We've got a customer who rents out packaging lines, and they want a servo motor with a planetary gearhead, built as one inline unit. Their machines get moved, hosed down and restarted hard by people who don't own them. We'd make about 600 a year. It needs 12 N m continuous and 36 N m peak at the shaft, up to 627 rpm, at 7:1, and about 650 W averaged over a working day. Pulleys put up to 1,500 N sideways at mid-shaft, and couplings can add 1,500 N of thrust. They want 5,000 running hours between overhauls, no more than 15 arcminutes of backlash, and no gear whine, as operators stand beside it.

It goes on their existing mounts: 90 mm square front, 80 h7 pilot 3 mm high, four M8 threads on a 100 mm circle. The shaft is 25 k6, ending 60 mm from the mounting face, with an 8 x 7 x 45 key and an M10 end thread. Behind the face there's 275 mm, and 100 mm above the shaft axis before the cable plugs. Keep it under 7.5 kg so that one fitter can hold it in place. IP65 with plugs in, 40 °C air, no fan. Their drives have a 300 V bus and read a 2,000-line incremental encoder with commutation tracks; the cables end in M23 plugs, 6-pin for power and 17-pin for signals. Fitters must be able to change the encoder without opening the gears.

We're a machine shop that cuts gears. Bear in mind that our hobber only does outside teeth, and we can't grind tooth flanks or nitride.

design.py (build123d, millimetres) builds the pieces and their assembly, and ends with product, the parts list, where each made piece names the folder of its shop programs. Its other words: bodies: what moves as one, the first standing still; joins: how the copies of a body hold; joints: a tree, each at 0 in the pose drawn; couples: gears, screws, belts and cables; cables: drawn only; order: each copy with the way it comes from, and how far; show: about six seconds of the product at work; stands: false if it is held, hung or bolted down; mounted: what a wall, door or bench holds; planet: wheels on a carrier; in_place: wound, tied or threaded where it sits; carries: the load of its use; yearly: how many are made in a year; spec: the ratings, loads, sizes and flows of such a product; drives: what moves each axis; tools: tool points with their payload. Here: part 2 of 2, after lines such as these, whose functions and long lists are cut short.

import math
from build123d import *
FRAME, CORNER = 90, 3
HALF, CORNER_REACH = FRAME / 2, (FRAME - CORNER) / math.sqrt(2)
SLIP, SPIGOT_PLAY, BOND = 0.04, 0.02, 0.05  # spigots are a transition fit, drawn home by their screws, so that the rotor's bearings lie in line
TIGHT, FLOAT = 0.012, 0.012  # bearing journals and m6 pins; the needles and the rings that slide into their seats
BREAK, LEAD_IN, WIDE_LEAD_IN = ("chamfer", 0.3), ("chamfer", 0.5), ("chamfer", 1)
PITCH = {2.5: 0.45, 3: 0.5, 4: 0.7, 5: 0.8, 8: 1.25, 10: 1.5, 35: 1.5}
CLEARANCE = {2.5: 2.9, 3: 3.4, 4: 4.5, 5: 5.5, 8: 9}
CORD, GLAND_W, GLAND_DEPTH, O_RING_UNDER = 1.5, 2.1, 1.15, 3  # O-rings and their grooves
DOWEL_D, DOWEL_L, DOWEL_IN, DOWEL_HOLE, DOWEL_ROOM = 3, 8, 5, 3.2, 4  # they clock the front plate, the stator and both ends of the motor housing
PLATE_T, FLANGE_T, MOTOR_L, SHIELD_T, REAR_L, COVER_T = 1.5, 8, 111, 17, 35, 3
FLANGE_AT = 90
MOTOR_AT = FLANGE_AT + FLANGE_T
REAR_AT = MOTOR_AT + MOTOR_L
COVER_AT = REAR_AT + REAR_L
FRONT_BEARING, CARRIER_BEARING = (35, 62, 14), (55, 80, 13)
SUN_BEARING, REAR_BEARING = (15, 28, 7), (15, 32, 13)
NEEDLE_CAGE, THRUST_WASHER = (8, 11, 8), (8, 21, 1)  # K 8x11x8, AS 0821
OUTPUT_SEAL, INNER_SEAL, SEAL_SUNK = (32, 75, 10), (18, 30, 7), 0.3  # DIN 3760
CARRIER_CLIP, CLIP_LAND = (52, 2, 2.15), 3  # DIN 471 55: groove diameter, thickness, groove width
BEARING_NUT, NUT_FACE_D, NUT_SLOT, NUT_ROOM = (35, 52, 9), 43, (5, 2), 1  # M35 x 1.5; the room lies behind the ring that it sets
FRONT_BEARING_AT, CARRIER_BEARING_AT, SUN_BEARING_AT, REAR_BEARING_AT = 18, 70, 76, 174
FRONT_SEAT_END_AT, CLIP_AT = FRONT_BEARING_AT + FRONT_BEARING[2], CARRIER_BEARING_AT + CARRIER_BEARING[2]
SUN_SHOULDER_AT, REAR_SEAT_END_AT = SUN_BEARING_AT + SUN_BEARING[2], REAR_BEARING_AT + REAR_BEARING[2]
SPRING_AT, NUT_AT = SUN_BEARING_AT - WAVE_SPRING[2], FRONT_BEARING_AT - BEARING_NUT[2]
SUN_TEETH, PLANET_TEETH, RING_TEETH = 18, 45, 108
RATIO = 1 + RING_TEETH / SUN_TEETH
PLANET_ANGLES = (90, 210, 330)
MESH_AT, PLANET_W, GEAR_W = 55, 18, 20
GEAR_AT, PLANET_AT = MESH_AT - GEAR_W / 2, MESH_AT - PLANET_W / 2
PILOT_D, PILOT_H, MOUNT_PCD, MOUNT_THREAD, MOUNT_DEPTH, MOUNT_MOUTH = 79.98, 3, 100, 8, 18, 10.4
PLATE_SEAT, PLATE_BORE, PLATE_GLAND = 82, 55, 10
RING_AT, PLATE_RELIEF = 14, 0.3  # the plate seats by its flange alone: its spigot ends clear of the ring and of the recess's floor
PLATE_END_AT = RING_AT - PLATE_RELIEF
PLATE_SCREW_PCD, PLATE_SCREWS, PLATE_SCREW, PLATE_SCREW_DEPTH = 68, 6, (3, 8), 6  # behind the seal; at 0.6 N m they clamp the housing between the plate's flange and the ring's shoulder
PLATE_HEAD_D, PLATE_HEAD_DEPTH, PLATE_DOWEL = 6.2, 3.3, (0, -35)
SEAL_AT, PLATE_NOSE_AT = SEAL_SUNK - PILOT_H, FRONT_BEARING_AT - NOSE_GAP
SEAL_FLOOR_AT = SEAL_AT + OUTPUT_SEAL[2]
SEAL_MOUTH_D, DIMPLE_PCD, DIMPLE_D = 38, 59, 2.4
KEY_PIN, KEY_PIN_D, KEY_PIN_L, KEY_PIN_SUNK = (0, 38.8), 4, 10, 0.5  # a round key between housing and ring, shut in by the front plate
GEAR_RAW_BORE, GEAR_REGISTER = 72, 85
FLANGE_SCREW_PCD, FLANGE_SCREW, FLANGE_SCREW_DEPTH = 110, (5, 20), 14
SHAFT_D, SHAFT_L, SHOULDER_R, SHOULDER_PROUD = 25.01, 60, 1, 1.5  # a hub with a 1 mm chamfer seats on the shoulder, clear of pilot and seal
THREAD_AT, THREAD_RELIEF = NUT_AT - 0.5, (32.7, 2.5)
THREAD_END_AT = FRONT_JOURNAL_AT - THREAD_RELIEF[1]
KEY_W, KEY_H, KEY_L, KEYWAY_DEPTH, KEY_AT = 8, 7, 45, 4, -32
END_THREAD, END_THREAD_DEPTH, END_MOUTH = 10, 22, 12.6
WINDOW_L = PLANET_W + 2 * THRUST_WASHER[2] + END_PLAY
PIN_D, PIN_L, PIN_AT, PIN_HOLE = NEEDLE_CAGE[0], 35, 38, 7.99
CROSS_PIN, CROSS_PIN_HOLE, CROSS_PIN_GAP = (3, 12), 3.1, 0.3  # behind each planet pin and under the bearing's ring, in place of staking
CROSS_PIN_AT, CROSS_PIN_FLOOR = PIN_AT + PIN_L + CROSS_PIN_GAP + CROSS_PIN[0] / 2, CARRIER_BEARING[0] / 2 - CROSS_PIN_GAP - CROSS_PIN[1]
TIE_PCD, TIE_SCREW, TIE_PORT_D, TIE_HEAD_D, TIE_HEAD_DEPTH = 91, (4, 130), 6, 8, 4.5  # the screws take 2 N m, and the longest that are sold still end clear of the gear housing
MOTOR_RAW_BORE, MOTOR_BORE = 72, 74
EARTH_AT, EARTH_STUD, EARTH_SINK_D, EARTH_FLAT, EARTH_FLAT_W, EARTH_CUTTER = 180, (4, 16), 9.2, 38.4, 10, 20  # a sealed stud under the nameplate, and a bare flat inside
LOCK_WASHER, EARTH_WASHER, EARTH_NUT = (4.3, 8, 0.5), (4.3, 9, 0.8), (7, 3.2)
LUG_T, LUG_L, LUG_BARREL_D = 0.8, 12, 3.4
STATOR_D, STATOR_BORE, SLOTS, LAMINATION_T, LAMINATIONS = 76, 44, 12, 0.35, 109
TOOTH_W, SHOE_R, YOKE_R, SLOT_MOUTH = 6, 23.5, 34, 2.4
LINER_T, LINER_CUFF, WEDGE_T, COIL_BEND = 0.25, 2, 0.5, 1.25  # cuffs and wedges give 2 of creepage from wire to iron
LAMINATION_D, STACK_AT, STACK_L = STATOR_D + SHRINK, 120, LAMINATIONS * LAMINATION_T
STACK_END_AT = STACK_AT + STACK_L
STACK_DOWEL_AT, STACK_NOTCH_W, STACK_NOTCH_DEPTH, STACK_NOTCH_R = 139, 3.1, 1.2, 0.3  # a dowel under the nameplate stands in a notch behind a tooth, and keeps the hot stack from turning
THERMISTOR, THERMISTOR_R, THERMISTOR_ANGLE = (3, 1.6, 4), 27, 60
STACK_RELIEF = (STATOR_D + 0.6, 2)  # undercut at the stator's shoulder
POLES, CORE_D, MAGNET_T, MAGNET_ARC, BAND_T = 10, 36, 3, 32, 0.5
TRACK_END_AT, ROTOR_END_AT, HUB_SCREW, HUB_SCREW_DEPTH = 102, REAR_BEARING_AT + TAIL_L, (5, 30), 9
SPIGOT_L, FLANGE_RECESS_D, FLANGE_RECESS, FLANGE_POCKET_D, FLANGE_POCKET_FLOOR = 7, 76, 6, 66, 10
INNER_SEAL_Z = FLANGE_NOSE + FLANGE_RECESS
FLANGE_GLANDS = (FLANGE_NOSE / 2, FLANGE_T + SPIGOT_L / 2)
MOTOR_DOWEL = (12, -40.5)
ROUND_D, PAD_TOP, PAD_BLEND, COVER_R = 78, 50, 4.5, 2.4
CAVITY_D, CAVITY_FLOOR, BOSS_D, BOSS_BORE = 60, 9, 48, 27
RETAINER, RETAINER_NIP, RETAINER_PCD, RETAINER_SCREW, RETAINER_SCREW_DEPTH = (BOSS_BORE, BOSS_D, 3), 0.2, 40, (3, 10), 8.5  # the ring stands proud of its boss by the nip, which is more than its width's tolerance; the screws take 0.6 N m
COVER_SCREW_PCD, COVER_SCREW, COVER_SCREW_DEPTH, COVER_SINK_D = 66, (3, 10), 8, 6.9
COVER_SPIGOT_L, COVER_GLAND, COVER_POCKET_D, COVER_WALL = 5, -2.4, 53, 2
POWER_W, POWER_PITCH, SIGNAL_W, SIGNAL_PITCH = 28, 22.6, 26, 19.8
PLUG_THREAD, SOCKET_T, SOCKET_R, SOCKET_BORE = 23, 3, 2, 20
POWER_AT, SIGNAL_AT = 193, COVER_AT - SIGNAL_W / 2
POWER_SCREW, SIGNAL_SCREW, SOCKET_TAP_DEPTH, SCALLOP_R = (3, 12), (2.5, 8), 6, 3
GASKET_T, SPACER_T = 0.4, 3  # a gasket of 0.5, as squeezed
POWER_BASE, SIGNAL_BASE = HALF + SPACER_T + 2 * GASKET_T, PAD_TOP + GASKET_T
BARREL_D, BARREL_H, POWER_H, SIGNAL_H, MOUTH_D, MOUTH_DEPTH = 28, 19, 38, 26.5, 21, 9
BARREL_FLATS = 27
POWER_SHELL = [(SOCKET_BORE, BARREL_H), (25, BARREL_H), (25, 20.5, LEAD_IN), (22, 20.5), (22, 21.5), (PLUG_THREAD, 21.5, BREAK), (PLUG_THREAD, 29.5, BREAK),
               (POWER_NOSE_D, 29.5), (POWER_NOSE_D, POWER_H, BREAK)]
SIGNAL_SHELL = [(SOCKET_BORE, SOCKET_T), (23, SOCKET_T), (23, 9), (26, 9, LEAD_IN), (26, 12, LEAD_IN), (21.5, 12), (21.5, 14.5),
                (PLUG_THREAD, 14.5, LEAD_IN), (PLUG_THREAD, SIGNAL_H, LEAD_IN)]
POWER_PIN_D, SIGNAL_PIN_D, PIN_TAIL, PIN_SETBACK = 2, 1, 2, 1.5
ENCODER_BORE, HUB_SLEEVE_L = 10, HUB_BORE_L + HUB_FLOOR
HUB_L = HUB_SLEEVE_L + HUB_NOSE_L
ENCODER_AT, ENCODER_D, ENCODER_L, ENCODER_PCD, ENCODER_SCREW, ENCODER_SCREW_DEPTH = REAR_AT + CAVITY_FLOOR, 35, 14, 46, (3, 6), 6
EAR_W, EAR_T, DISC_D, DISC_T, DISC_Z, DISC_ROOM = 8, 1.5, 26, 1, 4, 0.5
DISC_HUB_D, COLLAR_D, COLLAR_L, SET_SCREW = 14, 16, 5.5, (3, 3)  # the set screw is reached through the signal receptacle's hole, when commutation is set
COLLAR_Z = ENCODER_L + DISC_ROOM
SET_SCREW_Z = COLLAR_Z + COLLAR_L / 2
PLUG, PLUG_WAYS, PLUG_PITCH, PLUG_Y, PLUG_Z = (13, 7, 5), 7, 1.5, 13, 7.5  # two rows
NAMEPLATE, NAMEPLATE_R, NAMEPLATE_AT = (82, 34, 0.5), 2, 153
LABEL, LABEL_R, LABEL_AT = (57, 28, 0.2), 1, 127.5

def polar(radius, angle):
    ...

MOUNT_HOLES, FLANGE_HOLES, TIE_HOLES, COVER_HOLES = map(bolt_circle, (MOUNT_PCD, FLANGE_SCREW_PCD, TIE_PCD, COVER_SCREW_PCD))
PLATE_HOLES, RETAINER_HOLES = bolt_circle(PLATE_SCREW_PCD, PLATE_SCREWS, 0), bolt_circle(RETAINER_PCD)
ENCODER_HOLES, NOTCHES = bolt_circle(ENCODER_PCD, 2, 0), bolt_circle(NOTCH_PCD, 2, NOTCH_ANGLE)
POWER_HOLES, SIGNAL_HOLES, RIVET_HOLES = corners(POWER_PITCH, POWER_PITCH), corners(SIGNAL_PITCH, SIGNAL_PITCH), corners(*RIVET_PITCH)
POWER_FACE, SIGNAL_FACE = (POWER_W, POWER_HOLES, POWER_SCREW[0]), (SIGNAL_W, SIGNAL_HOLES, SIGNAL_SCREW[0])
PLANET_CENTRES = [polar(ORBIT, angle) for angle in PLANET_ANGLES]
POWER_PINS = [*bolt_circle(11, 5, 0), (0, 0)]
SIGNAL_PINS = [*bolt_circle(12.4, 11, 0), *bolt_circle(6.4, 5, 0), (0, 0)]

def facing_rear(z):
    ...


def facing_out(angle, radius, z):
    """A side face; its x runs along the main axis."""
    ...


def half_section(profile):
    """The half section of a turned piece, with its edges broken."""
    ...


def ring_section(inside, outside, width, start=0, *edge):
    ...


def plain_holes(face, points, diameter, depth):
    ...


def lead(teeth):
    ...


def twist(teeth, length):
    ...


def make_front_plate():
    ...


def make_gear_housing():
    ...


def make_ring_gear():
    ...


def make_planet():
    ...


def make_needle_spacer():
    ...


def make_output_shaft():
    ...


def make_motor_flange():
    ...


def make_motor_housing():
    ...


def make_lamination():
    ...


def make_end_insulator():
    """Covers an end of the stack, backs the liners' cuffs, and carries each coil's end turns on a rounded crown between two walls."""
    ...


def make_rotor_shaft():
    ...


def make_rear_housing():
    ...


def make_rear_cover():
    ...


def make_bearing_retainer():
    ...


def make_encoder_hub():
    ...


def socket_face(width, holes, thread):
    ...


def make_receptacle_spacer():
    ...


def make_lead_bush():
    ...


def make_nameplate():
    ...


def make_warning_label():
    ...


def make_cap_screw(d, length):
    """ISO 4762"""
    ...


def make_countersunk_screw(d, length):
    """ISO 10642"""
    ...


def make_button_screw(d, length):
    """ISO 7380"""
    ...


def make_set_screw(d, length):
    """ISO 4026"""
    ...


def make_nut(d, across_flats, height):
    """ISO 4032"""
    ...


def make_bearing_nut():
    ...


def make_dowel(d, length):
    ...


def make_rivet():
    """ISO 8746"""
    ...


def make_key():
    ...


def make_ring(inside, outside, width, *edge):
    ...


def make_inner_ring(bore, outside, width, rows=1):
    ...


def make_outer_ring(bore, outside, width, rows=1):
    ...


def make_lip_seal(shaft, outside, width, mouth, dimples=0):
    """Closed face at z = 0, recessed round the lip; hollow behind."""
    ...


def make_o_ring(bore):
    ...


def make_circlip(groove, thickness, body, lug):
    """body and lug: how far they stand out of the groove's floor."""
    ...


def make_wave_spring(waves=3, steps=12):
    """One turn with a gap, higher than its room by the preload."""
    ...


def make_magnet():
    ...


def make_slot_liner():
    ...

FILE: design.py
def make_slot_wedge():
    """Closes the slot on +x from tooth to tooth, over the liner's edges; its stem parts the two coils."""
    half_pitch = math.pi / SLOTS
    cos, sin = math.cos(half_pitch), math.sin(half_pitch)
    under, over, flank, stem = SHOE_R + LINER_T, SHOE_R + LINER_T + WEDGE_T, TOOTH_W / 2 + LINER_T, WEDGE_T / 2
    on_tooth = [(under, flank), (over, flank), *[(u, (u * sin - stem) / cos) for u in (over, YOKE_R - LINER_T)]]
    side = [(u * cos + v * sin, v * cos - u * sin) for u, v in on_tooth]
    with BuildPart() as wedge:
        with BuildSketch():
            Polygon((under / cos, 0), *side, *[(x, -y) for x, y in side[::-1]], align=None)
        extrude(amount=STACK_L / 2 + LINER_CUFF, both=True)
    return wedge.part


def coil_build(radius):
    """How far a coil stands out from the middle of its tooth at this radius."""
    return radius * math.tan(math.pi / SLOTS) - SLOT_MOUTH / 2 / math.cos(math.pi / SLOTS)


def coil_crown(radius):
    """How far its end turns stand out from the stack."""
    return LINER_CUFF + COIL_BEND + coil_build(radius) - TOOTH_W / 2 - LINER_T


def make_coil():
    """Wound on the tooth that lies on +x."""
    inner, outer, flank, straight = SHOE_R + LINER_T + WEDGE_T, YOKE_R - LINER_T, TOOTH_W / 2 + LINER_T, STACK_L / 2 + LINER_CUFF
    bend = Axis((0, flank - COIL_BEND, straight), (1, 0, 0))
    with BuildSketch(facing_rear(straight)) as side:
        Polygon((inner, flank), (outer, flank), (outer, coil_build(outer)), (inner, coil_build(inner)), align=None)
    with BuildPart() as coil:
        extrude(side.sketch, -straight)
        revolve(side.sketch, bend, 90)
        extrude(side.sketch.rotate(bend, 90), flank - COIL_BEND, dir=(0, -1, 0))
        mirror(about=Plane.XZ)
        mirror(about=Plane.XY)
    return coil.part


def make_encoder_body():
    with BuildPart() as body:
        with BuildSketch():
            SlotCenterToCenter(ENCODER_PCD, EAR_W)
            with Locations(*ENCODER_HOLES):
                Circle(CLEARANCE[ENCODER_SCREW[0]] / 2, mode=Mode.SUBTRACT)
        extrude(amount=EAR_T)
        revolve(half_section([(0, 0), (ENCODER_D, 0), (ENCODER_D, ENCODER_L, LEAD_IN), (0, ENCODER_L)]))
        Hole(DISC_HUB_D / 2 + DISC_ROOM)
        revolve(ring_section(0, DISC_D + 2 * DISC_ROOM, DISC_T + 2 * DISC_ROOM, DISC_Z - DISC_ROOM), mode=Mode.SUBTRACT)
        with Locations((0, PLUG_Y, PLUG_Z)):
            Box(*PLUG, align=(Align.CENTER, Align.MIN, Align.MIN), mode=Mode.SUBTRACT)
    return body.part


def make_code_disc():
    with BuildPart() as disc:
        revolve(ring_section(ENCODER_BORE, DISC_HUB_D, COLLAR_Z - DISC_ROOM, DISC_ROOM))
        revolve(ring_section(ENCODER_BORE, DISC_D, DISC_T, DISC_Z))
        revolve(ring_section(ENCODER_BORE, COLLAR_D, COLLAR_L, COLLAR_Z))
        plain_holes(facing_out(90, COLLAR_D / 2, SET_SCREW_Z), [(0, 0)], SET_SCREW[0], COLLAR_D / 2)
    return disc.part


def make_block(width, height, length):
    with BuildPart() as block:
        Box(width, height, length, align=(Align.CENTER, Align.MIN, Align.MIN))
        chamfer(block.edges().filter_by(Axis.Y), 0.4)
    return block.part


def make_earth_lug():
    with BuildPart() as lug:
        with BuildSketch():
            Circle(4)
            Rectangle(LUG_L, 2.6, align=(Align.MAX, Align.CENTER))
            Circle(2.15, mode=Mode.SUBTRACT)
        extrude(amount=LUG_T)
        with BuildSketch(Plane.YZ.offset(-LUG_L)), Locations((0, LUG_BARREL_D / 2 + 0.1)):
            Circle(LUG_BARREL_D / 2)
        extrude(amount=5)
    return lug.part


def scallops(holes):
    """Room for the flange screws and their key."""
    with BuildSketch(facing_rear(SOCKET_T)) as cuts:
        with Locations(*holes):
            Circle(SCALLOP_R)
    return cuts.sketch


def make_power_flange():
    with BuildPart() as flange:
        extrude(socket_face(*POWER_FACE), SOCKET_T)
        revolve(half_section([(SOCKET_BORE, SOCKET_T), (BARREL_FLATS - 0.4, SOCKET_T), (BARREL_D, SOCKET_T + 1), (BARREL_D, BARREL_H, WIDE_LEAD_IN), (SOCKET_BORE, BARREL_H)]))
        extrude(scallops(POWER_HOLES), BARREL_H, mode=Mode.SUBTRACT)
        with BuildSketch(facing_rear(SOCKET_T)), PolarLocations(BARREL_FLATS / 2, 4):
            Rectangle(SOCKET_T, POWER_W, align=(Align.MIN, Align.CENTER))
        extrude(amount=BARREL_H, mode=Mode.SUBTRACT)
    return flange.part


def make_socket_plate(face, thickness):
    with BuildPart() as plate:
        extrude(socket_face(*face), thickness)
    return plate.part


def make_shell(outside, height, holes):
    with BuildPart() as shell:
        revolve(half_section([*outside, (MOUTH_D, height), (MOUTH_D, height - MOUTH_DEPTH - 1), (SOCKET_BORE, height - MOUTH_DEPTH - 1)]))
        extrude(scallops(holes), height / 2 - SOCKET_T, mode=Mode.SUBTRACT)
    return shell.part


def make_insert(height, pins, pin_d, rim):
    floor = height - MOUTH_DEPTH
    with BuildPart() as insert:
        revolve(half_section([(0, 0), (SOCKET_BORE, 0), (SOCKET_BORE, floor - 1), (MOUTH_D, floor - 1), (MOUTH_D, floor + rim),
                              (MOUTH_D - 2, floor + rim), (MOUTH_D - 2, floor), (0, floor)]))
        with Locations((-MOUTH_D / 2 + 1.2, 0, floor)):
            Box(2, 2, rim, align=(Align.CENTER, Align.CENTER, Align.MIN))
        plain_holes(facing_rear(floor), pins, pin_d, floor)
    return insert.part


def make_contact(d, height):
    with BuildPart() as contact:
        revolve(half_section([(0, -PIN_TAIL), (d, -PIN_TAIL), (d, height - PIN_SETBACK, ("fillet", 0.4 * d)), (0, height - PIN_SETBACK)]))
    return contact.part


# Places

MAIN = Plane((0, 0, HALF), x_dir=(0, 1, 0), z_dir=(1, 0, 0)).location


def along(at, point=(0, 0), turn=0):
    return MAIN * Location((*point, at), (0, 0, turn))


def on_top(at, height, point=(0, 0)):
    return Location((at + point[0], point[1], HALF + height))


def on_side(at, out, point=(0, 0)):
    return Location((at + point[0], -out, HALF + point[1]), (90, 0, 0))


def spot(at, point=(0, 0)):
    return [at, point[0], HALF + point[1]]


def on_coil(angle, radius):
    """On the sloping crown of a coil's rear end turns."""
    slope = math.tan(math.pi / SLOTS)
    return along(STACK_END_AT, turn=angle) * Plane((radius, 0, coil_crown(radius)), x_dir=(0, 1, 0), z_dir=(1, 0, slope)).location


def on_stud(height):
    """On the earth stud, so far above its flat."""
    return Location((EARTH_AT, height - EARTH_FLAT, HALF), (-90, 0, 180))


STACK_MIDDLE_AT, RETAINER_AT = STACK_AT + STACK_L / 2, REAR_BEARING_AT - RETAINER[2]

if __name__ == "__main__":
    planet, needle_spacer, lamination = make_planet(), make_needle_spacer(), make_lamination()
    planet_pin, dowel, rivet = make_dowel(PIN_D + TIGHT, PIN_L), make_dowel(DOWEL_D, DOWEL_L), make_rivet()
    cross_pin = make_dowel(*CROSS_PIN)
    needle_cage = make_ring(PIN_D + TIGHT + SLIP, *NEEDLE_CAGE[1:], BREAK)
    thrust_washer = make_ring(THRUST_WASHER[0] + 0.1, *THRUST_WASHER[1:])
    magnet, slot_liner, slot_wedge, coil, end_insulator = make_magnet(), make_slot_liner(), make_slot_wedge(), make_coil(), make_end_insulator()
    plate_screw, flange_screw, tie_screw = (make_cap_screw(*size) for size in (PLATE_SCREW, FLANGE_SCREW, TIE_SCREW))
    retainer_screw, encoder_screw = make_cap_screw(*RETAINER_SCREW), make_cap_screw(*ENCODER_SCREW)
    power_screw, signal_screw = make_button_screw(*POWER_SCREW), make_button_screw(*SIGNAL_SCREW)
    cover_screw, gasket = make_countersunk_screw(*COVER_SCREW), make_socket_plate(POWER_FACE, GASKET_T)
    power_contact, signal_contact = make_contact(POWER_PIN_D, POWER_H), make_contact(SIGNAL_PIN_D, SIGNAL_H)
    assembly = Compound(children=[
        along(0) * make_gear_housing(),  # Gear housing-1
        along(0) * make_front_plate(),  # Front plate-1
        along(PLATE_GLAND) * make_o_ring(PLATE_SEAT),  # Plate O-ring-1
        along(PLATE_END_AT - DOWEL_IN, PLATE_DOWEL) * dowel,  # Dowel-1
        *[along(SEAL_FLOOR_AT + PLATE_HEAD_DEPTH, hole) * Rot(180, 0, 0) * plate_screw for hole in PLATE_HOLES],  # Plate screw
        along(SEAL_AT) * make_lip_seal(*OUTPUT_SEAL, SEAL_MOUTH_D, dimples=4),  # Output seal-1
        along(MESH_AT) * make_ring_gear(),  # Ring gear-1
        along(RING_AT + KEY_PIN_SUNK, KEY_PIN) * make_dowel(KEY_PIN_D, KEY_PIN_L),  # Ring dowel-1
        along(0) * make_output_shaft(),  # Output shaft-1
        on_top(KEY_AT, SHAFT_D / 2 - KEYWAY_DEPTH) * make_key(),  # Shaft key-1
        along(FRONT_BEARING_AT) * make_inner_ring(*FRONT_BEARING),  # Front bearing inner-1
        along(FRONT_BEARING_AT) * make_outer_ring(*FRONT_BEARING),  # Front bearing outer-1
        along(CARRIER_BEARING_AT) * make_inner_ring(*CARRIER_BEARING),  # Carrier bearing inner-1
        along(CARRIER_BEARING_AT) * make_outer_ring(*CARRIER_BEARING),  # Carrier bearing outer-1
        along(NUT_AT) * make_bearing_nut(),  # Bearing nut-1
        along(CLIP_AT) * make_circlip(*CARRIER_CLIP[:2], 5, 7.2),  # Carrier circlip-1
        *[along(PLANET_AT, centre, angle - twist(PLANET_TEETH, PLANET_W / 2)) * planet for centre, angle in zip(PLANET_CENTRES, PLANET_ANGLES)],  # Planet
        *[along(PIN_AT, centre) * planet_pin for centre in PLANET_CENTRES],  # Planet pin
        *[MAIN * facing_out(angle, CROSS_PIN_FLOOR, CROSS_PIN_AT).location * cross_pin for angle in PLANET_ANGLES],  # Cross pin
        *[along(at, centre) * needle_cage for centre in PLANET_CENTRES for at in (PLANET_AT, PLANET_AT + PLANET_W - NEEDLE_CAGE[2])],  # Needle cage
        *[along(PLANET_AT + NEEDLE_CAGE[2], centre) * needle_spacer for centre in PLANET_CENTRES],  # Cage spacer
        *[along(at, centre) * thrust_washer for centre in PLANET_CENTRES for at in (MESH_AT - WINDOW_L / 2, MESH_AT + WINDOW_L / 2 - THRUST_WASHER[2])],  # Thrust washer
        along(SPRING_AT) * make_wave_spring(),  # Wave spring-1
        along(SUN_BEARING_AT) * make_inner_ring(*SUN_BEARING),  # Sun bearing inner-1
        along(SUN_BEARING_AT) * make_outer_ring(*SUN_BEARING),  # Sun bearing outer-1
        along(GEAR_AT, turn=PLANET_ANGLES[0] + twist(SUN_TEETH, GEAR_W / 2)) * make_rotor_shaft(),  # Rotor shaft-1
        *[along(STACK_AT, turn=360 * k / POLES) * magnet for k in range(POLES)],  # Magnet
        along(STACK_AT) * make_ring(CORE_D + 2 * MAGNET_T + BOND, CORE_D + 2 * (MAGNET_T + BAND_T), STACK_L),  # Magnet band-1
        along(FLANGE_AT) * make_motor_flange(),  # Motor flange-1
        along(FLANGE_AT + INNER_SEAL_Z + INNER_SEAL[2]) * Rot(180, 0, 0) * make_lip_seal(*INNER_SEAL, INNER_SEAL[0] + 3),  # Inner seal-1
        along(FLANGE_AT + FLANGE_GLANDS[0]) * make_o_ring(GEAR_REGISTER),  # Gear O-ring-1
        along(FLANGE_AT + FLANGE_GLANDS[1]) * make_o_ring(MOTOR_BORE),  # Flange O-ring-1
        along(MOTOR_AT - DOWEL_IN, MOTOR_DOWEL) * dowel,  # Dowel-2
        *[along(MOTOR_AT, hole) * flange_screw for hole in FLANGE_HOLES],  # Flange screw
        along(MOTOR_AT) * make_motor_housing(),  # Motor housing-1
        *[along(STACK_AT + k * LAMINATION_T) * lamination for k in range(LAMINATIONS)],  # Lamination
        along(STACK_AT) * Rot(180, 0, 0) * end_insulator,  # End insulator-1
        along(STACK_END_AT) * end_insulator,  # End insulator-2
        *[along(STACK_MIDDLE_AT, turn=360 * (k + 0.5) / SLOTS) * slot_liner for k in range(SLOTS)],  # Slot liner
        *[along(STACK_MIDDLE_AT, turn=360 * k / SLOTS) * coil for k in range(SLOTS)],  # Coil
        *[along(STACK_MIDDLE_AT, turn=360 * (k + 0.5) / SLOTS) * slot_wedge for k in range(SLOTS)],  # Slot wedge
        on_coil(THERMISTOR_ANGLE, THERMISTOR_R) * make_block(*THERMISTOR),  # Thermistor-1
        on_side(EARTH_AT, HALF - (EARTH_SINK_D - 2.24 * EARTH_STUD[0]) / 2) * make_countersunk_screw(*EARTH_STUD),  # Earth screw-1
        on_stud(0) * make_ring(*LOCK_WASHER),  # Lock washer-1
        on_stud(LOCK_WASHER[2]) * make_earth_lug(),  # Earth lug-1
        on_stud(LOCK_WASHER[2] + LUG_T) * make_ring(*EARTH_WASHER),  # Earth washer-1
        on_stud(LOCK_WASHER[2] + LUG_T + EARTH_WASHER[2]) * make_nut(EARTH_STUD[0], *EARTH_NUT),  # Earth nut-1
        along(REAR_AT) * make_rear_housing(),  # Rear housing-1
        along(REAR_AT - SPIGOT_L / 2) * make_o_ring(STATOR_D),  # Rear O-ring-1
        along(REAR_AT + DOWEL_IN - DOWEL_L, MOTOR_DOWEL) * dowel,  # Dowel-3
        on_side(STACK_DOWEL_AT, STATOR_D / 2 - STACK_NOTCH_DEPTH) * dowel,  # Dowel-4
        along(REAR_BEARING_AT) * make_inner_ring(*REAR_BEARING, rows=2),  # Rear bearing inner-1
        along(REAR_BEARING_AT) * make_outer_ring(*REAR_BEARING, rows=2),  # Rear bearing outer-1
        along(RETAINER_AT) * make_bearing_retainer(),  # Bearing retainer-1
        *[along(RETAINER_AT, hole) * Rot(180, 0, 0) * retainer_screw for hole in RETAINER_HOLES],  # Retainer screw
        *[along(REAR_AT + SHIELD_T - TIE_HEAD_DEPTH, hole) * tie_screw for hole in TIE_HOLES],  # Tie screw
        along(REAR_SEAT_END_AT) * make_encoder_hub(),  # Encoder hub-1
        along(REAR_SEAT_END_AT + HUB_L) * make_cap_screw(*HUB_SCREW),  # Hub screw-1
        along(ENCODER_AT) * make_encoder_body(),  # Encoder body-1
        along(ENCODER_AT) * make_code_disc(),  # Code disc-1
        on_top(ENCODER_AT + SET_SCREW_Z, (ENCODER_BORE - FLOAT) / 2 + SET_SCREW[1]) * make_set_screw(*SET_SCREW),  # Set screw-1
        *[along(ENCODER_AT + EAR_T, hole) * encoder_screw for hole in ENCODER_HOLES],  # Encoder screw
        along(ENCODER_AT + PLUG_Z, (0, PLUG_Y)) * make_block(*PLUG),  # Encoder plug-1
        along(COVER_AT) * make_rear_cover(),  # Rear cover-1
        along(COVER_AT + COVER_GLAND) * make_o_ring(CAVITY_D),  # Cover O-ring-1
        *[along(COVER_AT + COVER_T - (COVER_SINK_D - 2.24 * COVER_SCREW[0]) / 2, hole) * cover_screw for hole in COVER_HOLES],  # Cover screw
        on_top(POWER_AT, HALF) * gasket,  # Gasket-1
        on_top(POWER_AT, HALF + GASKET_T) * make_receptacle_spacer(),  # Receptacle spacer-1
        on_top(POWER_AT, POWER_BASE - GASKET_T) * gasket,  # Gasket-2
        on_top(POWER_AT, HALF) * make_lead_bush(),  # Lead bush-1
        on_top(POWER_AT, POWER_BASE) * make_power_flange(),  # Power receptacle-1
        on_top(POWER_AT, POWER_BASE) * make_shell(POWER_SHELL, POWER_H, POWER_HOLES),  # Power shell-1
        on_top(POWER_AT, POWER_BASE) * make_insert(POWER_H, POWER_PINS, POWER_PIN_D, MOUTH_DEPTH),  # Power insert-1
        *[on_top(POWER_AT, POWER_BASE, pin) * power_contact for pin in POWER_PINS],  # Power contact
        *[on_top(POWER_AT, POWER_BASE + SOCKET_T, hole) * power_screw for hole in POWER_HOLES],  # Power screw
        on_top(SIGNAL_AT, PAD_TOP) * make_socket_plate(SIGNAL_FACE, GASKET_T),  # Pad gasket-1
        on_top(SIGNAL_AT, SIGNAL_BASE) * make_socket_plate(SIGNAL_FACE, SOCKET_T),  # Signal receptacle-1
        on_top(SIGNAL_AT, SIGNAL_BASE) * make_shell(SIGNAL_SHELL, SIGNAL_H, SIGNAL_HOLES),  # Signal shell-1
        on_top(SIGNAL_AT, SIGNAL_BASE) * make_insert(SIGNAL_H, SIGNAL_PINS, SIGNAL_PIN_D, MOUTH_DEPTH - 0.5),  # Signal insert-1
        *[on_top(SIGNAL_AT, SIGNAL_BASE, pin) * signal_contact for pin in SIGNAL_PINS],  # Signal contact
        *[on_top(SIGNAL_AT, SIGNAL_BASE + SOCKET_T, hole) * signal_screw for hole in SIGNAL_HOLES],  # Signal screw
        on_side(NAMEPLATE_AT, HALF) * make_nameplate(),  # Nameplate-1
        *[on_side(NAMEPLATE_AT, HALF + NAMEPLATE[2], hole) * rivet for hole in RIVET_HOLES],  # Drive rivet
        on_top(LABEL_AT, HALF) * make_warning_label(),  # Warning label-1
    ])


def copies(name, count):
    return [f"{name}-{k + 1}" for k in range(count)]


def made(folder, material, finish, **more):
    return {"folder": folder, "material": material, "finish": finish, **more}


def bought(name, finish, material, grams, **more):
    return {"bought": name, "finish": finish, "material": material, "grams": grams, **more}


def screw(size, finish="blackened steel", standard="ISO4762"):
    return {"bought": f"{standard} M{size[0]}x{size[1]}", "finish": finish}


def o_ring(bore):
    return {"bought": f"ORING {bore - O_RING_UNDER}x{CORD}", "material": "rubber FKM"}


def thread(d, start, end, male=False):
    return [{"male": male, "d": d, "pitch": PITCH[d], "from": start, "to": end}]


def put(names, way, travel, **more):
    return {"put": [names] if isinstance(names, str) else names, "from": way, "travel": travel, **more}


def wire(d, colour, *points):
    return {"d": d, "finish": f"{colour} plastic", "through": [["frame", *point] for point in points]}


FORWARD, BACKWARD, UP, DOWN, NEAR = [-1, 0, 0], [1, 0, 0], [0, 0, 1], [0, 0, -1], [0, -1, 0]


def power_tail(k, drop=0):
    return [POWER_AT + POWER_PINS[k][0], POWER_PINS[k][1], HALF + POWER_BASE - PIN_TAIL - drop], DOWN


def round_boss(at, angle, sense, ahead, radius=32):
    """A point of a lead that runs round the bearing's boss."""
    return spot(at, polar(radius, angle)), [-ahead, *polar(sense, angle + 90)]


def phase_lead(pin, angle, colour, radius=29):
    sense = (angle > 90) - (angle < 90)
    end = spot(STACK_END_AT + coil_crown(radius), polar(radius, angle))
    return wire(1.6, colour, power_tail(pin), power_tail(pin, 9), round_boss(POWER_AT - 10, (90 + angle) / 2, sense, 0.8, 30), (end, FORWARD))


def thermistor_lead(pin, side):
    end = on_coil(THERMISTOR_ANGLE, THERMISTOR_R) * Pos(side, THERMISTOR[1], THERMISTOR[2] / 2)
    return wire(0.7, "blue", power_tail(pin), power_tail(pin, 9), round_boss(POWER_AT - 14, 75 + 3 * side, -0.5, 1, 34), (list(end.position), FORWARD))


def earth_lead(pin):
    end = [EARTH_AT + LUG_L, LOCK_WASHER[2] + LUG_BARREL_D / 2 - EARTH_FLAT, HALF]
    return wire(1.6, "#7fb52a", power_tail(pin), power_tail(pin, 9), *[round_boss(POWER_AT + 6, angle, 1, 0, 31) for angle in (110, 135, 160)], (end, FORWARD))


def crossover(first, last, radius, colour, lift):
    """A sleeved link over the front winding ends, from the coil at one angle to the coil at another."""
    crown, steps = STACK_AT - coil_crown(radius), round((last - first) / 15)
    angles = [first + (last - first) * k / steps for k in range(steps + 1)]
    return wire(0.9, colour, *[(spot(crown - (lift if 0 < k < steps else 0.45), polar(radius, a)), [0, *polar(1, a + 90)]) for k, a in enumerate(angles)])


def encoder_wires():
    """From the plug's two rows of seven to fourteen of the receptacle's contacts."""
    rows = [sorted(sorted(SIGNAL_PINS)[start:start + PLUG_WAYS], key=lambda pin: pin[1]) for start in (0, PLUG_WAYS)]
    colours = ("red", "orange", "grey", "blue", "brown", "white", "black")
    return [wire(0.8, colour,
                 (spot(ENCODER_AT + PLUG_Z + PLUG[2] / 2 + PLUG_PITCH * (row - 0.5), (PLUG_PITCH * (k - PLUG_WAYS // 2), PLUG_Y + PLUG[1])), UP),
                 ([SIGNAL_AT + x, y, HALF + SIGNAL_BASE - PIN_TAIL], UP))
            for row, pins in enumerate(rows) for k, (colour, (x, y)) in enumerate(zip(colours, pins))]


BLACK, ALUMINIUM = "#2a2a2e paint", "aluminium 6061-T6"
GEAR_STEEL = "case-hardening steel 16MnCr5"
TOUGH_STEEL = "alloy steel 42CrMo4"  # as sold, at 30 HRC; the ring's teeth bear 270 MPa at peak torque, and are cut last and left without nitriding
FREE_STEEL = "free-cutting steel 11SMnPb30"
FRONT_UNIT = "angular contact ball bearing 7007 AC, 25 degrees, 35x62x14"
CARRIER_UNIT = "angular contact ball bearing 71911 AC, 25 degrees, 55x80x13"
REAR_UNIT = "double-row angular contact ball bearing 3002-2Z, C2 play, 15x32x13"
ENCODER = f"modular encoder {ENCODER_D} mm, bore {ENCODER_BORE}, 2000 lines, index and {POLES}-pole commutation, RS-422, 5 V 0.25 A, to 115 C"
PHASES = ((1, 30, 26, "red"), (5, 90, 28, "white"), (4, 150, 30, "black"))  # contact, angle of the first coil, radius of the links
POWER_RECEPTACLE = "M23 series flange receptacle, 6 pins, 630 V 20 A"
SIGNAL_RECEPTACLE = "M23 series flange receptacle, 17 pins, 60 V 3 A"
POWER_PARTS = ["Power receptacle-1", "Power shell-1", "Power insert-1", *copies("Power contact", len(POWER_PINS))]
SIGNAL_PARTS = ["Signal receptacle-1", "Signal shell-1", "Signal insert-1", *copies("Signal contact", len(SIGNAL_PINS))]
STACK, PLANETS = copies("Lamination", LAMINATIONS), (1, 2, 3)
RATED_TORQUE, PEAK_TORQUE, TOP_RPM, SHAFT_LOAD = 12, 36, 627, 1500

product = {
    "name": "90 mm inline servo gearmotor, 7:1",
    "yearly": 600,
    "pieces": {
        "Gear housing": made("gear_housing", ALUMINIUM, BLACK, inside="aluminium"),
        "Front plate": made("front_plate", ALUMINIUM, "aluminium"),
        "Ring gear": made("ring_gear", TOUGH_STEEL, "steel"),
        "Output shaft": made("output_shaft", TOUGH_STEEL, "steel", threads=thread(BEARING_NUT[0], [0, 0, THREAD_AT], [0, 0, THREAD_END_AT], male=True)),
        "Planet": made("planet", GEAR_STEEL, "steel"),
        "Cage spacer": made("needle_spacer", FREE_STEEL, "steel"),
        "Rotor shaft": made("rotor_shaft", GEAR_STEEL, "steel"),

        "Motor flange": made("motor_flange", ALUMINIUM, BLACK),
        "Motor housing": made("motor_housing", "aluminium 6063-T6", BLACK),
        "Lamination": made("lamination", "electrical steel M270-35A", "steel"),  # the strip is sold with an insulating film on both sides
        "End insulator": made("end_insulator", "PPS-GF40", "#5a4a38 plastic"),
        "Rear housing": made("rear_housing", ALUMINIUM, BLACK),
        "Rear cover": made("rear_cover", ALUMINIUM, BLACK),
        "Bearing retainer": made("bearing_retainer", FREE_STEEL, "blackened steel"),
        "Encoder hub": made("encoder_hub", FREE_STEEL, "blackened steel"),
        "Receptacle spacer": made("receptacle_spacer", ALUMINIUM, BLACK),
        "Lead bush": made("lead_bush", "PTFE", "white plastic"),
        "Nameplate": made("nameplate", "aluminium 5052-H32", "#ececee paint"),
        "Warning label": made("warning_label", "PET", "#f2e35a plastic"),
        "Front bearing inner": bought(FRONT_UNIT, "steel", "bearing steel", 55),
        "Front bearing outer": bought(FRONT_UNIT, "steel", "bearing steel", 100),
        "Carrier bearing inner": bought(CARRIER_UNIT, "steel", "bearing steel", 68),
        "Carrier bearing outer": bought(CARRIER_UNIT, "steel", "bearing steel", 115),
        "Sun bearing inner": {"bought": "BEARING 6902"},
        "Sun bearing outer": {"bought": "BEARING 6902"},
        "Rear bearing inner": bought(REAR_UNIT, "steel", "bearing steel", 14),
        "Rear bearing outer": bought(REAR_UNIT, "steel", "bearing steel", 29),
        "Needle cage": bought("needle roller bearing cage K 8x11x8", "steel", "bearing steel", 1.5),
        "Thrust washer": bought("hardened thrust washer AS 0821, 8x21x1", "steel", "spring steel", 2.3),
        "Planet pin": bought("hardened and ground dowel pin ISO 8734 8x35", "steel", "bearing steel", 14),
        "Bearing nut": bought("self-locking bearing nut M35x1.5, 52 x 9", "steel", "steel", 70, threads=thread(BEARING_NUT[0], [0, 0, 0], [0, 0, BEARING_NUT[2]])),
        "Wave spring": bought("wave spring for a 28 mm bearing bore, 2.8 free, 54 N at 2", "steel", "spring steel", 0.6, flexible=True),
        "Carrier circlip": bought("circlip DIN 471 55x2", "blackened steel", "spring steel", 11.4, flexible=True),
        "Shaft key": bought("parallel key DIN 6885 A 8x7x45", "steel", "steel C45", 19),
        "Output seal": bought("radial shaft seal 32x75x10 FKM", "#9a7a72 plastic", "rubber FKM", 42, inside="black rubber"),
        "Inner seal": bought("radial shaft seal 18x30x7 FKM", "#7a4a3a plastic", "rubber FKM", 6),
        "Plate O-ring": o_ring(PLATE_SEAT),
        "Gear O-ring": o_ring(GEAR_REGISTER),
        "Flange O-ring": o_ring(MOTOR_BORE),
        "Rear O-ring": o_ring(STATOR_D),
        "Cover O-ring": o_ring(CAVITY_D),
        "Magnet": bought("arc magnet NdFeB N42SH, 3 thick", "nickel", "neodymium", 9.3),
        "Magnet band": bought("glass-fibre banding tape with epoxy", "#c9c08a plastic", "glass fibre", 4.5),
        "Slot liner": bought("creased slot liner of aramid paper 0.25", "#e8dfc4 plastic", "aramid paper", 0.3),
        "Slot wedge": bought("creased slot wedge and phase barrier of aramid paper 0.5", "#d9cda6 plastic", "aramid paper", 0.3),
        "Coil": bought("stator winding of enamelled copper wire 0.6, class H, 54 turns", "copper", "copper", 15),
        "Thermistor": bought("PTC thermistor 140 C, DIN 44081", "blue plastic", "ceramic", 0.2),
        "Earth lug": bought("crimp ring terminal DIN 46234 4-1", "tin", "copper", 0.7),
        "Lock washer": bought("serrated lock washer DIN 6798 A 4.3", "zinc steel", "spring steel", 0.15),
        "Earth washer": {"bought": f"ISO7089 M{EARTH_STUD[0]}", "finish": "zinc steel"},
        "Earth nut": {"bought": f"ISO4032 M{EARTH_STUD[0]}", "finish": "zinc steel"},
        "Encoder body": bought(ENCODER, "black plastic", "PPS-GF40", 19),
        "Code disc": bought(ENCODER, "aluminium", "aluminium", 6, threads=thread(SET_SCREW[0], [0, COLLAR_D / 2, SET_SCREW_Z], [0, ENCODER_BORE / 2, SET_SCREW_Z])),
        "Encoder plug": bought("polarised 14-way encoder plug, to 125 C", "black plastic", "PBT-GF30", 0.6),
        "Power receptacle": bought(POWER_RECEPTACLE, "blackened steel", "zinc", 38),
        "Power shell": bought(POWER_RECEPTACLE, "nickel", "brass", 14),
        "Power insert": bought(POWER_RECEPTACLE, "#8e1616 plastic", "PA6", 11),
        "Power contact": bought(POWER_RECEPTACLE, "silver", "brass", 0.9),
        "Signal receptacle": bought(SIGNAL_RECEPTACLE, "blackened steel", "zinc", 7),
        "Signal shell": bought(SIGNAL_RECEPTACLE, "nickel", "brass", 18),
        "Signal insert": bought(SIGNAL_RECEPTACLE, "#cfa95c plastic", "PA6", 7),
        "Signal contact": bought(SIGNAL_RECEPTACLE, "gold", "brass", 0.2),
        "Gasket": bought("flange gasket for M23 series receptacles, 0.5 thick, 28 square", "black rubber", "rubber FKM", 0.3),
        "Pad gasket": bought("flange gasket for M23 series receptacles, 0.5 thick, 26 square", "black rubber", "rubber FKM", 0.2),
        "Dowel": {"bought": f"ISO2338 {DOWEL_D}x{DOWEL_L}"},
        "Ring dowel": {"bought": f"ISO2338 {KEY_PIN_D}x{KEY_PIN_L}"},
        "Cross pin": {"bought": f"ISO2338 {CROSS_PIN[0]}x{CROSS_PIN[1]}"},
        "Drive rivet": bought("grooved pin with round head ISO 8746 2x5", "stainless steel", "stainless steel", 0.2),
        "Plate screw": screw(PLATE_SCREW),
        "Flange screw": screw(FLANGE_SCREW, "zinc steel"),
        "Tie screw": bought("long socket cap screw M4 x 130, 12.9", "blackened steel", "steel", 14,
                            threads=thread(TIE_SCREW[0], [0, 0, 20 - TIE_SCREW[1]], [0, 0, -TIE_SCREW[1]], male=True)),
        "Retainer screw": screw(RETAINER_SCREW),
        "Hub screw": screw(HUB_SCREW),
        "Encoder screw": screw(ENCODER_SCREW),
        "Set screw": screw(SET_SCREW, standard="ISO4026"),
        "Earth screw": screw(EARTH_STUD, "zinc steel", "ISO10642"),
        "Cover screw": screw(COVER_SCREW, standard="ISO10642"),
        "Power screw": screw(POWER_SCREW, standard="ISO7380"),
        "Signal screw": screw(SIGNAL_SCREW, standard="ISO7380"),
    },
    "bodies": {
        "frame": ["Gear housing-1"],
        "output": ["Output shaft-1", "Shaft key-1", "Front bearing inner-1", "Carrier bearing inner-1", "Sun bearing outer-1", "Wave spring-1",
                   "Bearing nut-1", "Carrier circlip-1", *copies("Planet pin", 3), *copies("Cross pin", 3), *copies("Thrust washer", 6)],
        **{f"planet {k}": [f"Planet-{k}", f"Needle cage-{2 * k - 1}", f"Needle cage-{2 * k}", f"Cage spacer-{k}"] for k in PLANETS},
        "rotor": ["Rotor shaft-1", *copies("Magnet", POLES), "Magnet band-1", "Sun bearing inner-1", "Rear bearing inner-1",
                  "Encoder hub-1", "Hub screw-1", "Code disc-1", "Set screw-1"],
    },
    # The earth screw and the stator's dowel go in with sealant, and all other screws with medium threadlocker; neither is listed as a join
    "joins": [
        ["Ring gear-1", "Gear housing-1", "press"],  # shrunk in
        # Dowels are m6 in reamed holes and rivets are grooved; both are drawn at their nominal size
        ["Dowel-1", "Front plate-1", "press"],
        ["Dowel-2", "Motor flange-1", "press"],
        ["Dowel-3", "Rear housing-1", "press"],
        ["Dowel-4", "Motor housing-1", "press"],
        ["Output seal-1", "Front plate-1", "press"],
        ["Inner seal-1", "Motor flange-1", "press"],
        ["Shaft key-1", "Output shaft-1", "press"],
        ["Front bearing inner-1", "Output shaft-1", "press"],
        ["Carrier bearing inner-1", "Output shaft-1", "press"],
        ["Sun bearing inner-1", "Rotor shaft-1", "press"],
        *[[pin, "Output shaft-1", "press"] for pin in copies("Planet pin", 3)],
        *[[pole, other, "glue"] for pole in copies("Magnet", POLES) for other in ("Rotor shaft-1", "Magnet band-1")],
        *[[a, b, "glue"] for a, b in zip(STACK, STACK[1:])],  # bonding varnish, rolled on before stacking and baked under pressure
        *[[sheet, "Motor housing-1", "press"] for sheet in STACK[math.ceil(STACK_RELIEF[1] / LAMINATION_T):]],  # the stack is shrunk in as one
        *[[a, b, "glue"] for a, b in zip(copies("Coil", SLOTS), copies("Slot liner", SLOTS))],  # impregnating varnish
        *[[liner, sheet, "glue"] for liner in copies("Slot liner", SLOTS) for sheet in (STACK[0], STACK[-1])],  # varnish holds them all along the slot
        *[[a, b, "glue"] for a, b in zip(copies("Slot wedge", SLOTS), copies("Slot liner", SLOTS))],
        ["End insulator-1", STACK[0], "glue"],
        ["End insulator-2", STACK[-1], "glue"],
        ["Thermistor-1", "Coil-3", "glue"],
        *[[pin, "Motor housing-1", "press"] for pin in copies("Drive rivet", 4)],
        ["Warning label-1", "Motor housing-1", "glue"],
    ],
    "joints": [
        {"name": "output", "type": "hinge", "on": "frame", "moves": "output", "at": spot(MESH_AT), "axis": BACKWARD},
        *[{"name": f"planet {k}", "type": "hinge", "on": "output", "moves": f"planet {k}", "at": spot(MESH_AT, centre), "axis": BACKWARD}
          for k, centre in zip(PLANETS, PLANET_CENTRES)],
        {"name": "rotor", "type": "hinge", "on": "frame", "moves": "rotor", "at": spot(REAR_BEARING_AT), "axis": BACKWARD},
    ],
    "couples": [
        *[{"follows": f"planet {k}", "drive": "output", "ratio": -RING_TEETH / PLANET_TEETH, "between": [f"Planet-{k}", "Ring gear-1"], "planet": True} for k in PLANETS],
        {"follows": "rotor", "drive": "output", "ratio": RATIO, "between": ["Rotor shaft-1", "Planet-1"], "planet": True},
    ],
    "drives": [{"joint": "output", "by": ["Coil-1", "Magnet-1"], "rated": RATED_TORQUE, "peak": PEAK_TORQUE, "speed": 6 * TOP_RPM, "brake": False}],
    "tools": [{"on": "Output shaft-1", "at": spot(KEY_AT), "payload_kg": SHAFT_LOAD / 10}],
    # Supply rails, both from the servo drive in its own cabinet:
    #   motor: three phases from a 300 V bus, 2.86 A, 8.6 A peak, through the power receptacle (20 A contacts, 0.75 mm2 leads)
    #   encoder: 5 V, 0.25 A, through the signal receptacle
    # Motor: the drive's inverter; power contacts 2, 6 and 5 lead to coils 2, 4 and 6. A phase is two neighbouring coils, wound against each other, in series with the two opposite; star point on coils 7, 9 and 11.
    # Seen from the bore and followed toward the star point, coils 1, 4, 5, 8, 9 and 12 run clockwise, and the others counterclockwise.
    # Earth: power contact 1 to the stud in the motor housing, which holds the stator and the receptacle; the housings' joint faces are left bare. Thermistor: the drive's PTC input, by power contacts 3 and 4.
    # Encoder: the drive's RS-422 inputs; A, B, Z, U, V, W as pairs, 5 V and ground, by fourteen wires from its plug.
    # The power leads are crimped to their contacts, laced together and tested while the motor housing is still open at the rear.
    "cables": [
        *[phase_lead(pin, angle, colour) for pin, angle, _, colour in PHASES],
        *[crossover(angle + first, angle + last, radius, colour, 1.5) for _, angle, radius, colour in PHASES for first, last in ((-30, 0), (-180, -30), (-210, -180))],
        *[crossover(start, start + 60, 32, "blue", 1.5) for start in (180, 240)],
        earth_lead(0),
        thermistor_lead(2, -1),
        thermistor_lead(3, 1),
        *encoder_wires(),
    ],
    "order": [
        {"put": ["Gear housing-1"]},
        put("Ring gear-1", BACKWARD, 80),
        put("Ring dowel-1", FORWARD, 28),  # while the housing is hot, so that it clocks the ring
        *[{"group": f"planet {k}", "steps": [
            {"put": [f"Planet-{k}"]},
            put(f"Needle cage-{2 * k - 1}", FORWARD, 12),
            put(f"Cage spacer-{k}", BACKWARD, 14),
            put(f"Needle cage-{2 * k}", BACKWARD, 12)]} for k in PLANETS],
        # One window at a time: washer, planet and washer slide in singly, a drift lines them up, and the pin shuts them in before the carrier is turned
        {"group": "carrier", "steps": [
            {"put": ["Output shaft-1"]},
            *[step for k, angle in zip(PLANETS, PLANET_ANGLES) for step in (
                put(f"Thrust washer-{2 * k - 1}", [0, *polar(1, angle)], 32),
                put(f"@planet {k}", [0, *polar(1, angle)], 32),
                put(f"Thrust washer-{2 * k}", [0, *polar(1, angle)], 32),
                put(f"Planet pin-{k}", BACKWARD, 50))],
            *[put(f"Cross pin-{k}", [0, *polar(1, angle)], 22) for k, angle in zip(PLANETS, PLANET_ANGLES)]]},
        # The carrier goes in bare, so that the planets are seen and turned into mesh; its bearings follow, each pressed by a sleeve on both rings, with the carrier's other end on the anvil
        put("@carrier", BACKWARD, 155, lead=lead(RING_TEETH), at=spot(0)),
        put(["Carrier bearing inner-1", "Carrier bearing outer-1"], BACKWARD, 24),
        put("Carrier circlip-1", BACKWARD, 12),
        put(["Front bearing inner-1", "Front bearing outer-1"], FORWARD, 96),
        put("Bearing nut-1", FORWARD, 82),
        put("Wave spring-1", BACKWARD, 20),
        {"group": "stator", "steps": [
            {"put": STACK[:1]},
            *[put(sheet, BACKWARD, 5) for sheet in STACK[1:]],
            put("End insulator-1", FORWARD, 5),
            put("End insulator-2", BACKWARD, 5),
            put(copies("Slot liner", SLOTS), BACKWARD, 52),
            {"put": copies("Coil", SLOTS), "in_place": "wound"},
            put(copies("Slot wedge", SLOTS), BACKWARD, 52),
            put("Thermistor-1", BACKWARD, 10)]},
        {"group": "partition", "steps": [
            {"put": ["Motor flange-1"]},
            put("Inner seal-1", FORWARD, 12),
            put("Gear O-ring-1", FORWARD, 8),
            put(["Flange O-ring-1", "Dowel-2"], BACKWARD, 15)]},
        {"group": "rotor", "steps": [
            {"put": ["Rotor shaft-1"]},
            put(copies("Magnet", POLES), BACKWARD, 85),
            {"put": ["Magnet band-1"], "in_place": "wound"},
            put("@partition", FORWARD, 65),
            put(["Sun bearing inner-1", "Sun bearing outer-1"], FORWARD, 42)]},
        {"group": "feedback end", "steps": [
            {"put": ["Rear housing-1"]},
            put(["Rear bearing inner-1", "Rear bearing outer-1"], FORWARD, 16),
            put("Bearing retainer-1", FORWARD, 8),
            put(copies("Retainer screw", 4), FORWARD, 14),
            put(["Rear O-ring-1", "Dowel-3"], FORWARD, 48)]},
        {"group": "wound housing", "steps": [
            {"put": ["Motor housing-1"]},
            put("@stator", BACKWARD, 102),
            put("Dowel-4", NEAR, 12),  # while the housing is hot, so that it clocks the stack
            put("Earth screw-1", NEAR, 20),
            *[{"put": [name], "path": [[0, 14, 0], [45, 0, 0]]} for name in ("Lock washer-1", "Earth lug-1", "Earth washer-1", "Earth nut-1")],
            put("Gasket-1", UP, 10),
            put("Receptacle spacer-1", UP, 10),
            put("Gasket-2", UP, 10),
            put("Lead bush-1", UP, 18),
            put(POWER_PARTS, UP, 15),
            put(copies("Power screw", 4), UP, 50),
            put("@feedback end", BACKWARD, 45)]},
        put("@rotor", BACKWARD, 50, lead=-lead(SUN_TEETH), at=spot(0)),
        put(copies("Flange screw", 4), BACKWARD, 25),
        {"group": "front plate", "steps": [{"put": ["Front plate-1"]}, put("Dowel-1", BACKWARD, 12), put("Plate O-ring-1", BACKWARD, 12)]},
        put("@front plate", FORWARD, 82),
        put(copies("Plate screw", PLATE_SCREWS), FORWARD, 84),
        put("Output seal-1", FORWARD, 70),
        # Lowered square over the upright rotor, whose tail slides into the rear bearing and keeps the magnets off the stator
        put("@wound housing", BACKWARD, 122),
        put(copies("Tie screw", 4), BACKWARD, 156),
        put("Encoder hub-1", BACKWARD, 60),
        put("Hub screw-1", BACKWARD, 40),
        put(["Encoder body-1", "Code disc-1"], BACKWARD, 30),
        put(copies("Encoder screw", 2), BACKWARD, 34),
        put("Set screw-1", UP, 50),
        put("Pad gasket-1", UP, 10),
        put(SIGNAL_PARTS, UP, 45),
        put(copies("Signal screw", 4), UP, 50),
        {"put": ["Encoder plug-1"], "path": [[0, 0, 6], [22, 0, 0]]},  # it comes on its wires, end first through the pad's hole
        {"group": "cover", "steps": [{"put": ["Rear cover-1"]}, put("Cover O-ring-1", FORWARD, 8)]},
        put("@cover", BACKWARD, 10),
        put(copies("Cover screw", 4), BACKWARD, 14),
        put("Nameplate-1", NEAR, 10),
        put(copies("Drive rivet", 4), NEAR, 10),
        put(["Warning label-1", "Shaft key-1"], UP, 45),
    ],
    "show": [
        {"move": {"output": 90}, "seconds": 1},
        {"move": {"output": 180}, "seconds": 1},
        {"move": {"output": -90}, "seconds": 1.5},
        {"move": {"output": 720}, "seconds": 3, "steady": True},
    ],
    "carries": [{"on": ["Output shaft-1"], "newtons": SHAFT_LOAD}],
    "stands": False,
    "mounted": ["Front plate-1", "Gear housing-1"],
    "spec": {
        "size": [SHAFT_L + COVER_AT + COVER_T, FRAME, HALF + POWER_BASE + POWER_H],
        "grams": 6500,
        "mates": [["Gear housing-1", f"PCD {MOUNT_PCD}"], ["Output shaft-1", f"M{END_THREAD}"]],
        "loads": [{"on": "Output shaft-1", "newtons": SHAFT_LOAD, "way": DOWN, "at": spot(KEY_AT)},
                  {"on": "Output shaft-1", "newtons": SHAFT_LOAD, "way": FORWARD, "at": spot(KEY_AT)},
                  {"joint": "output", "newton_metres": PEAK_TORQUE}],
        "volts": 300,
        "watts": 650,
        "ip": 65,
    },
}
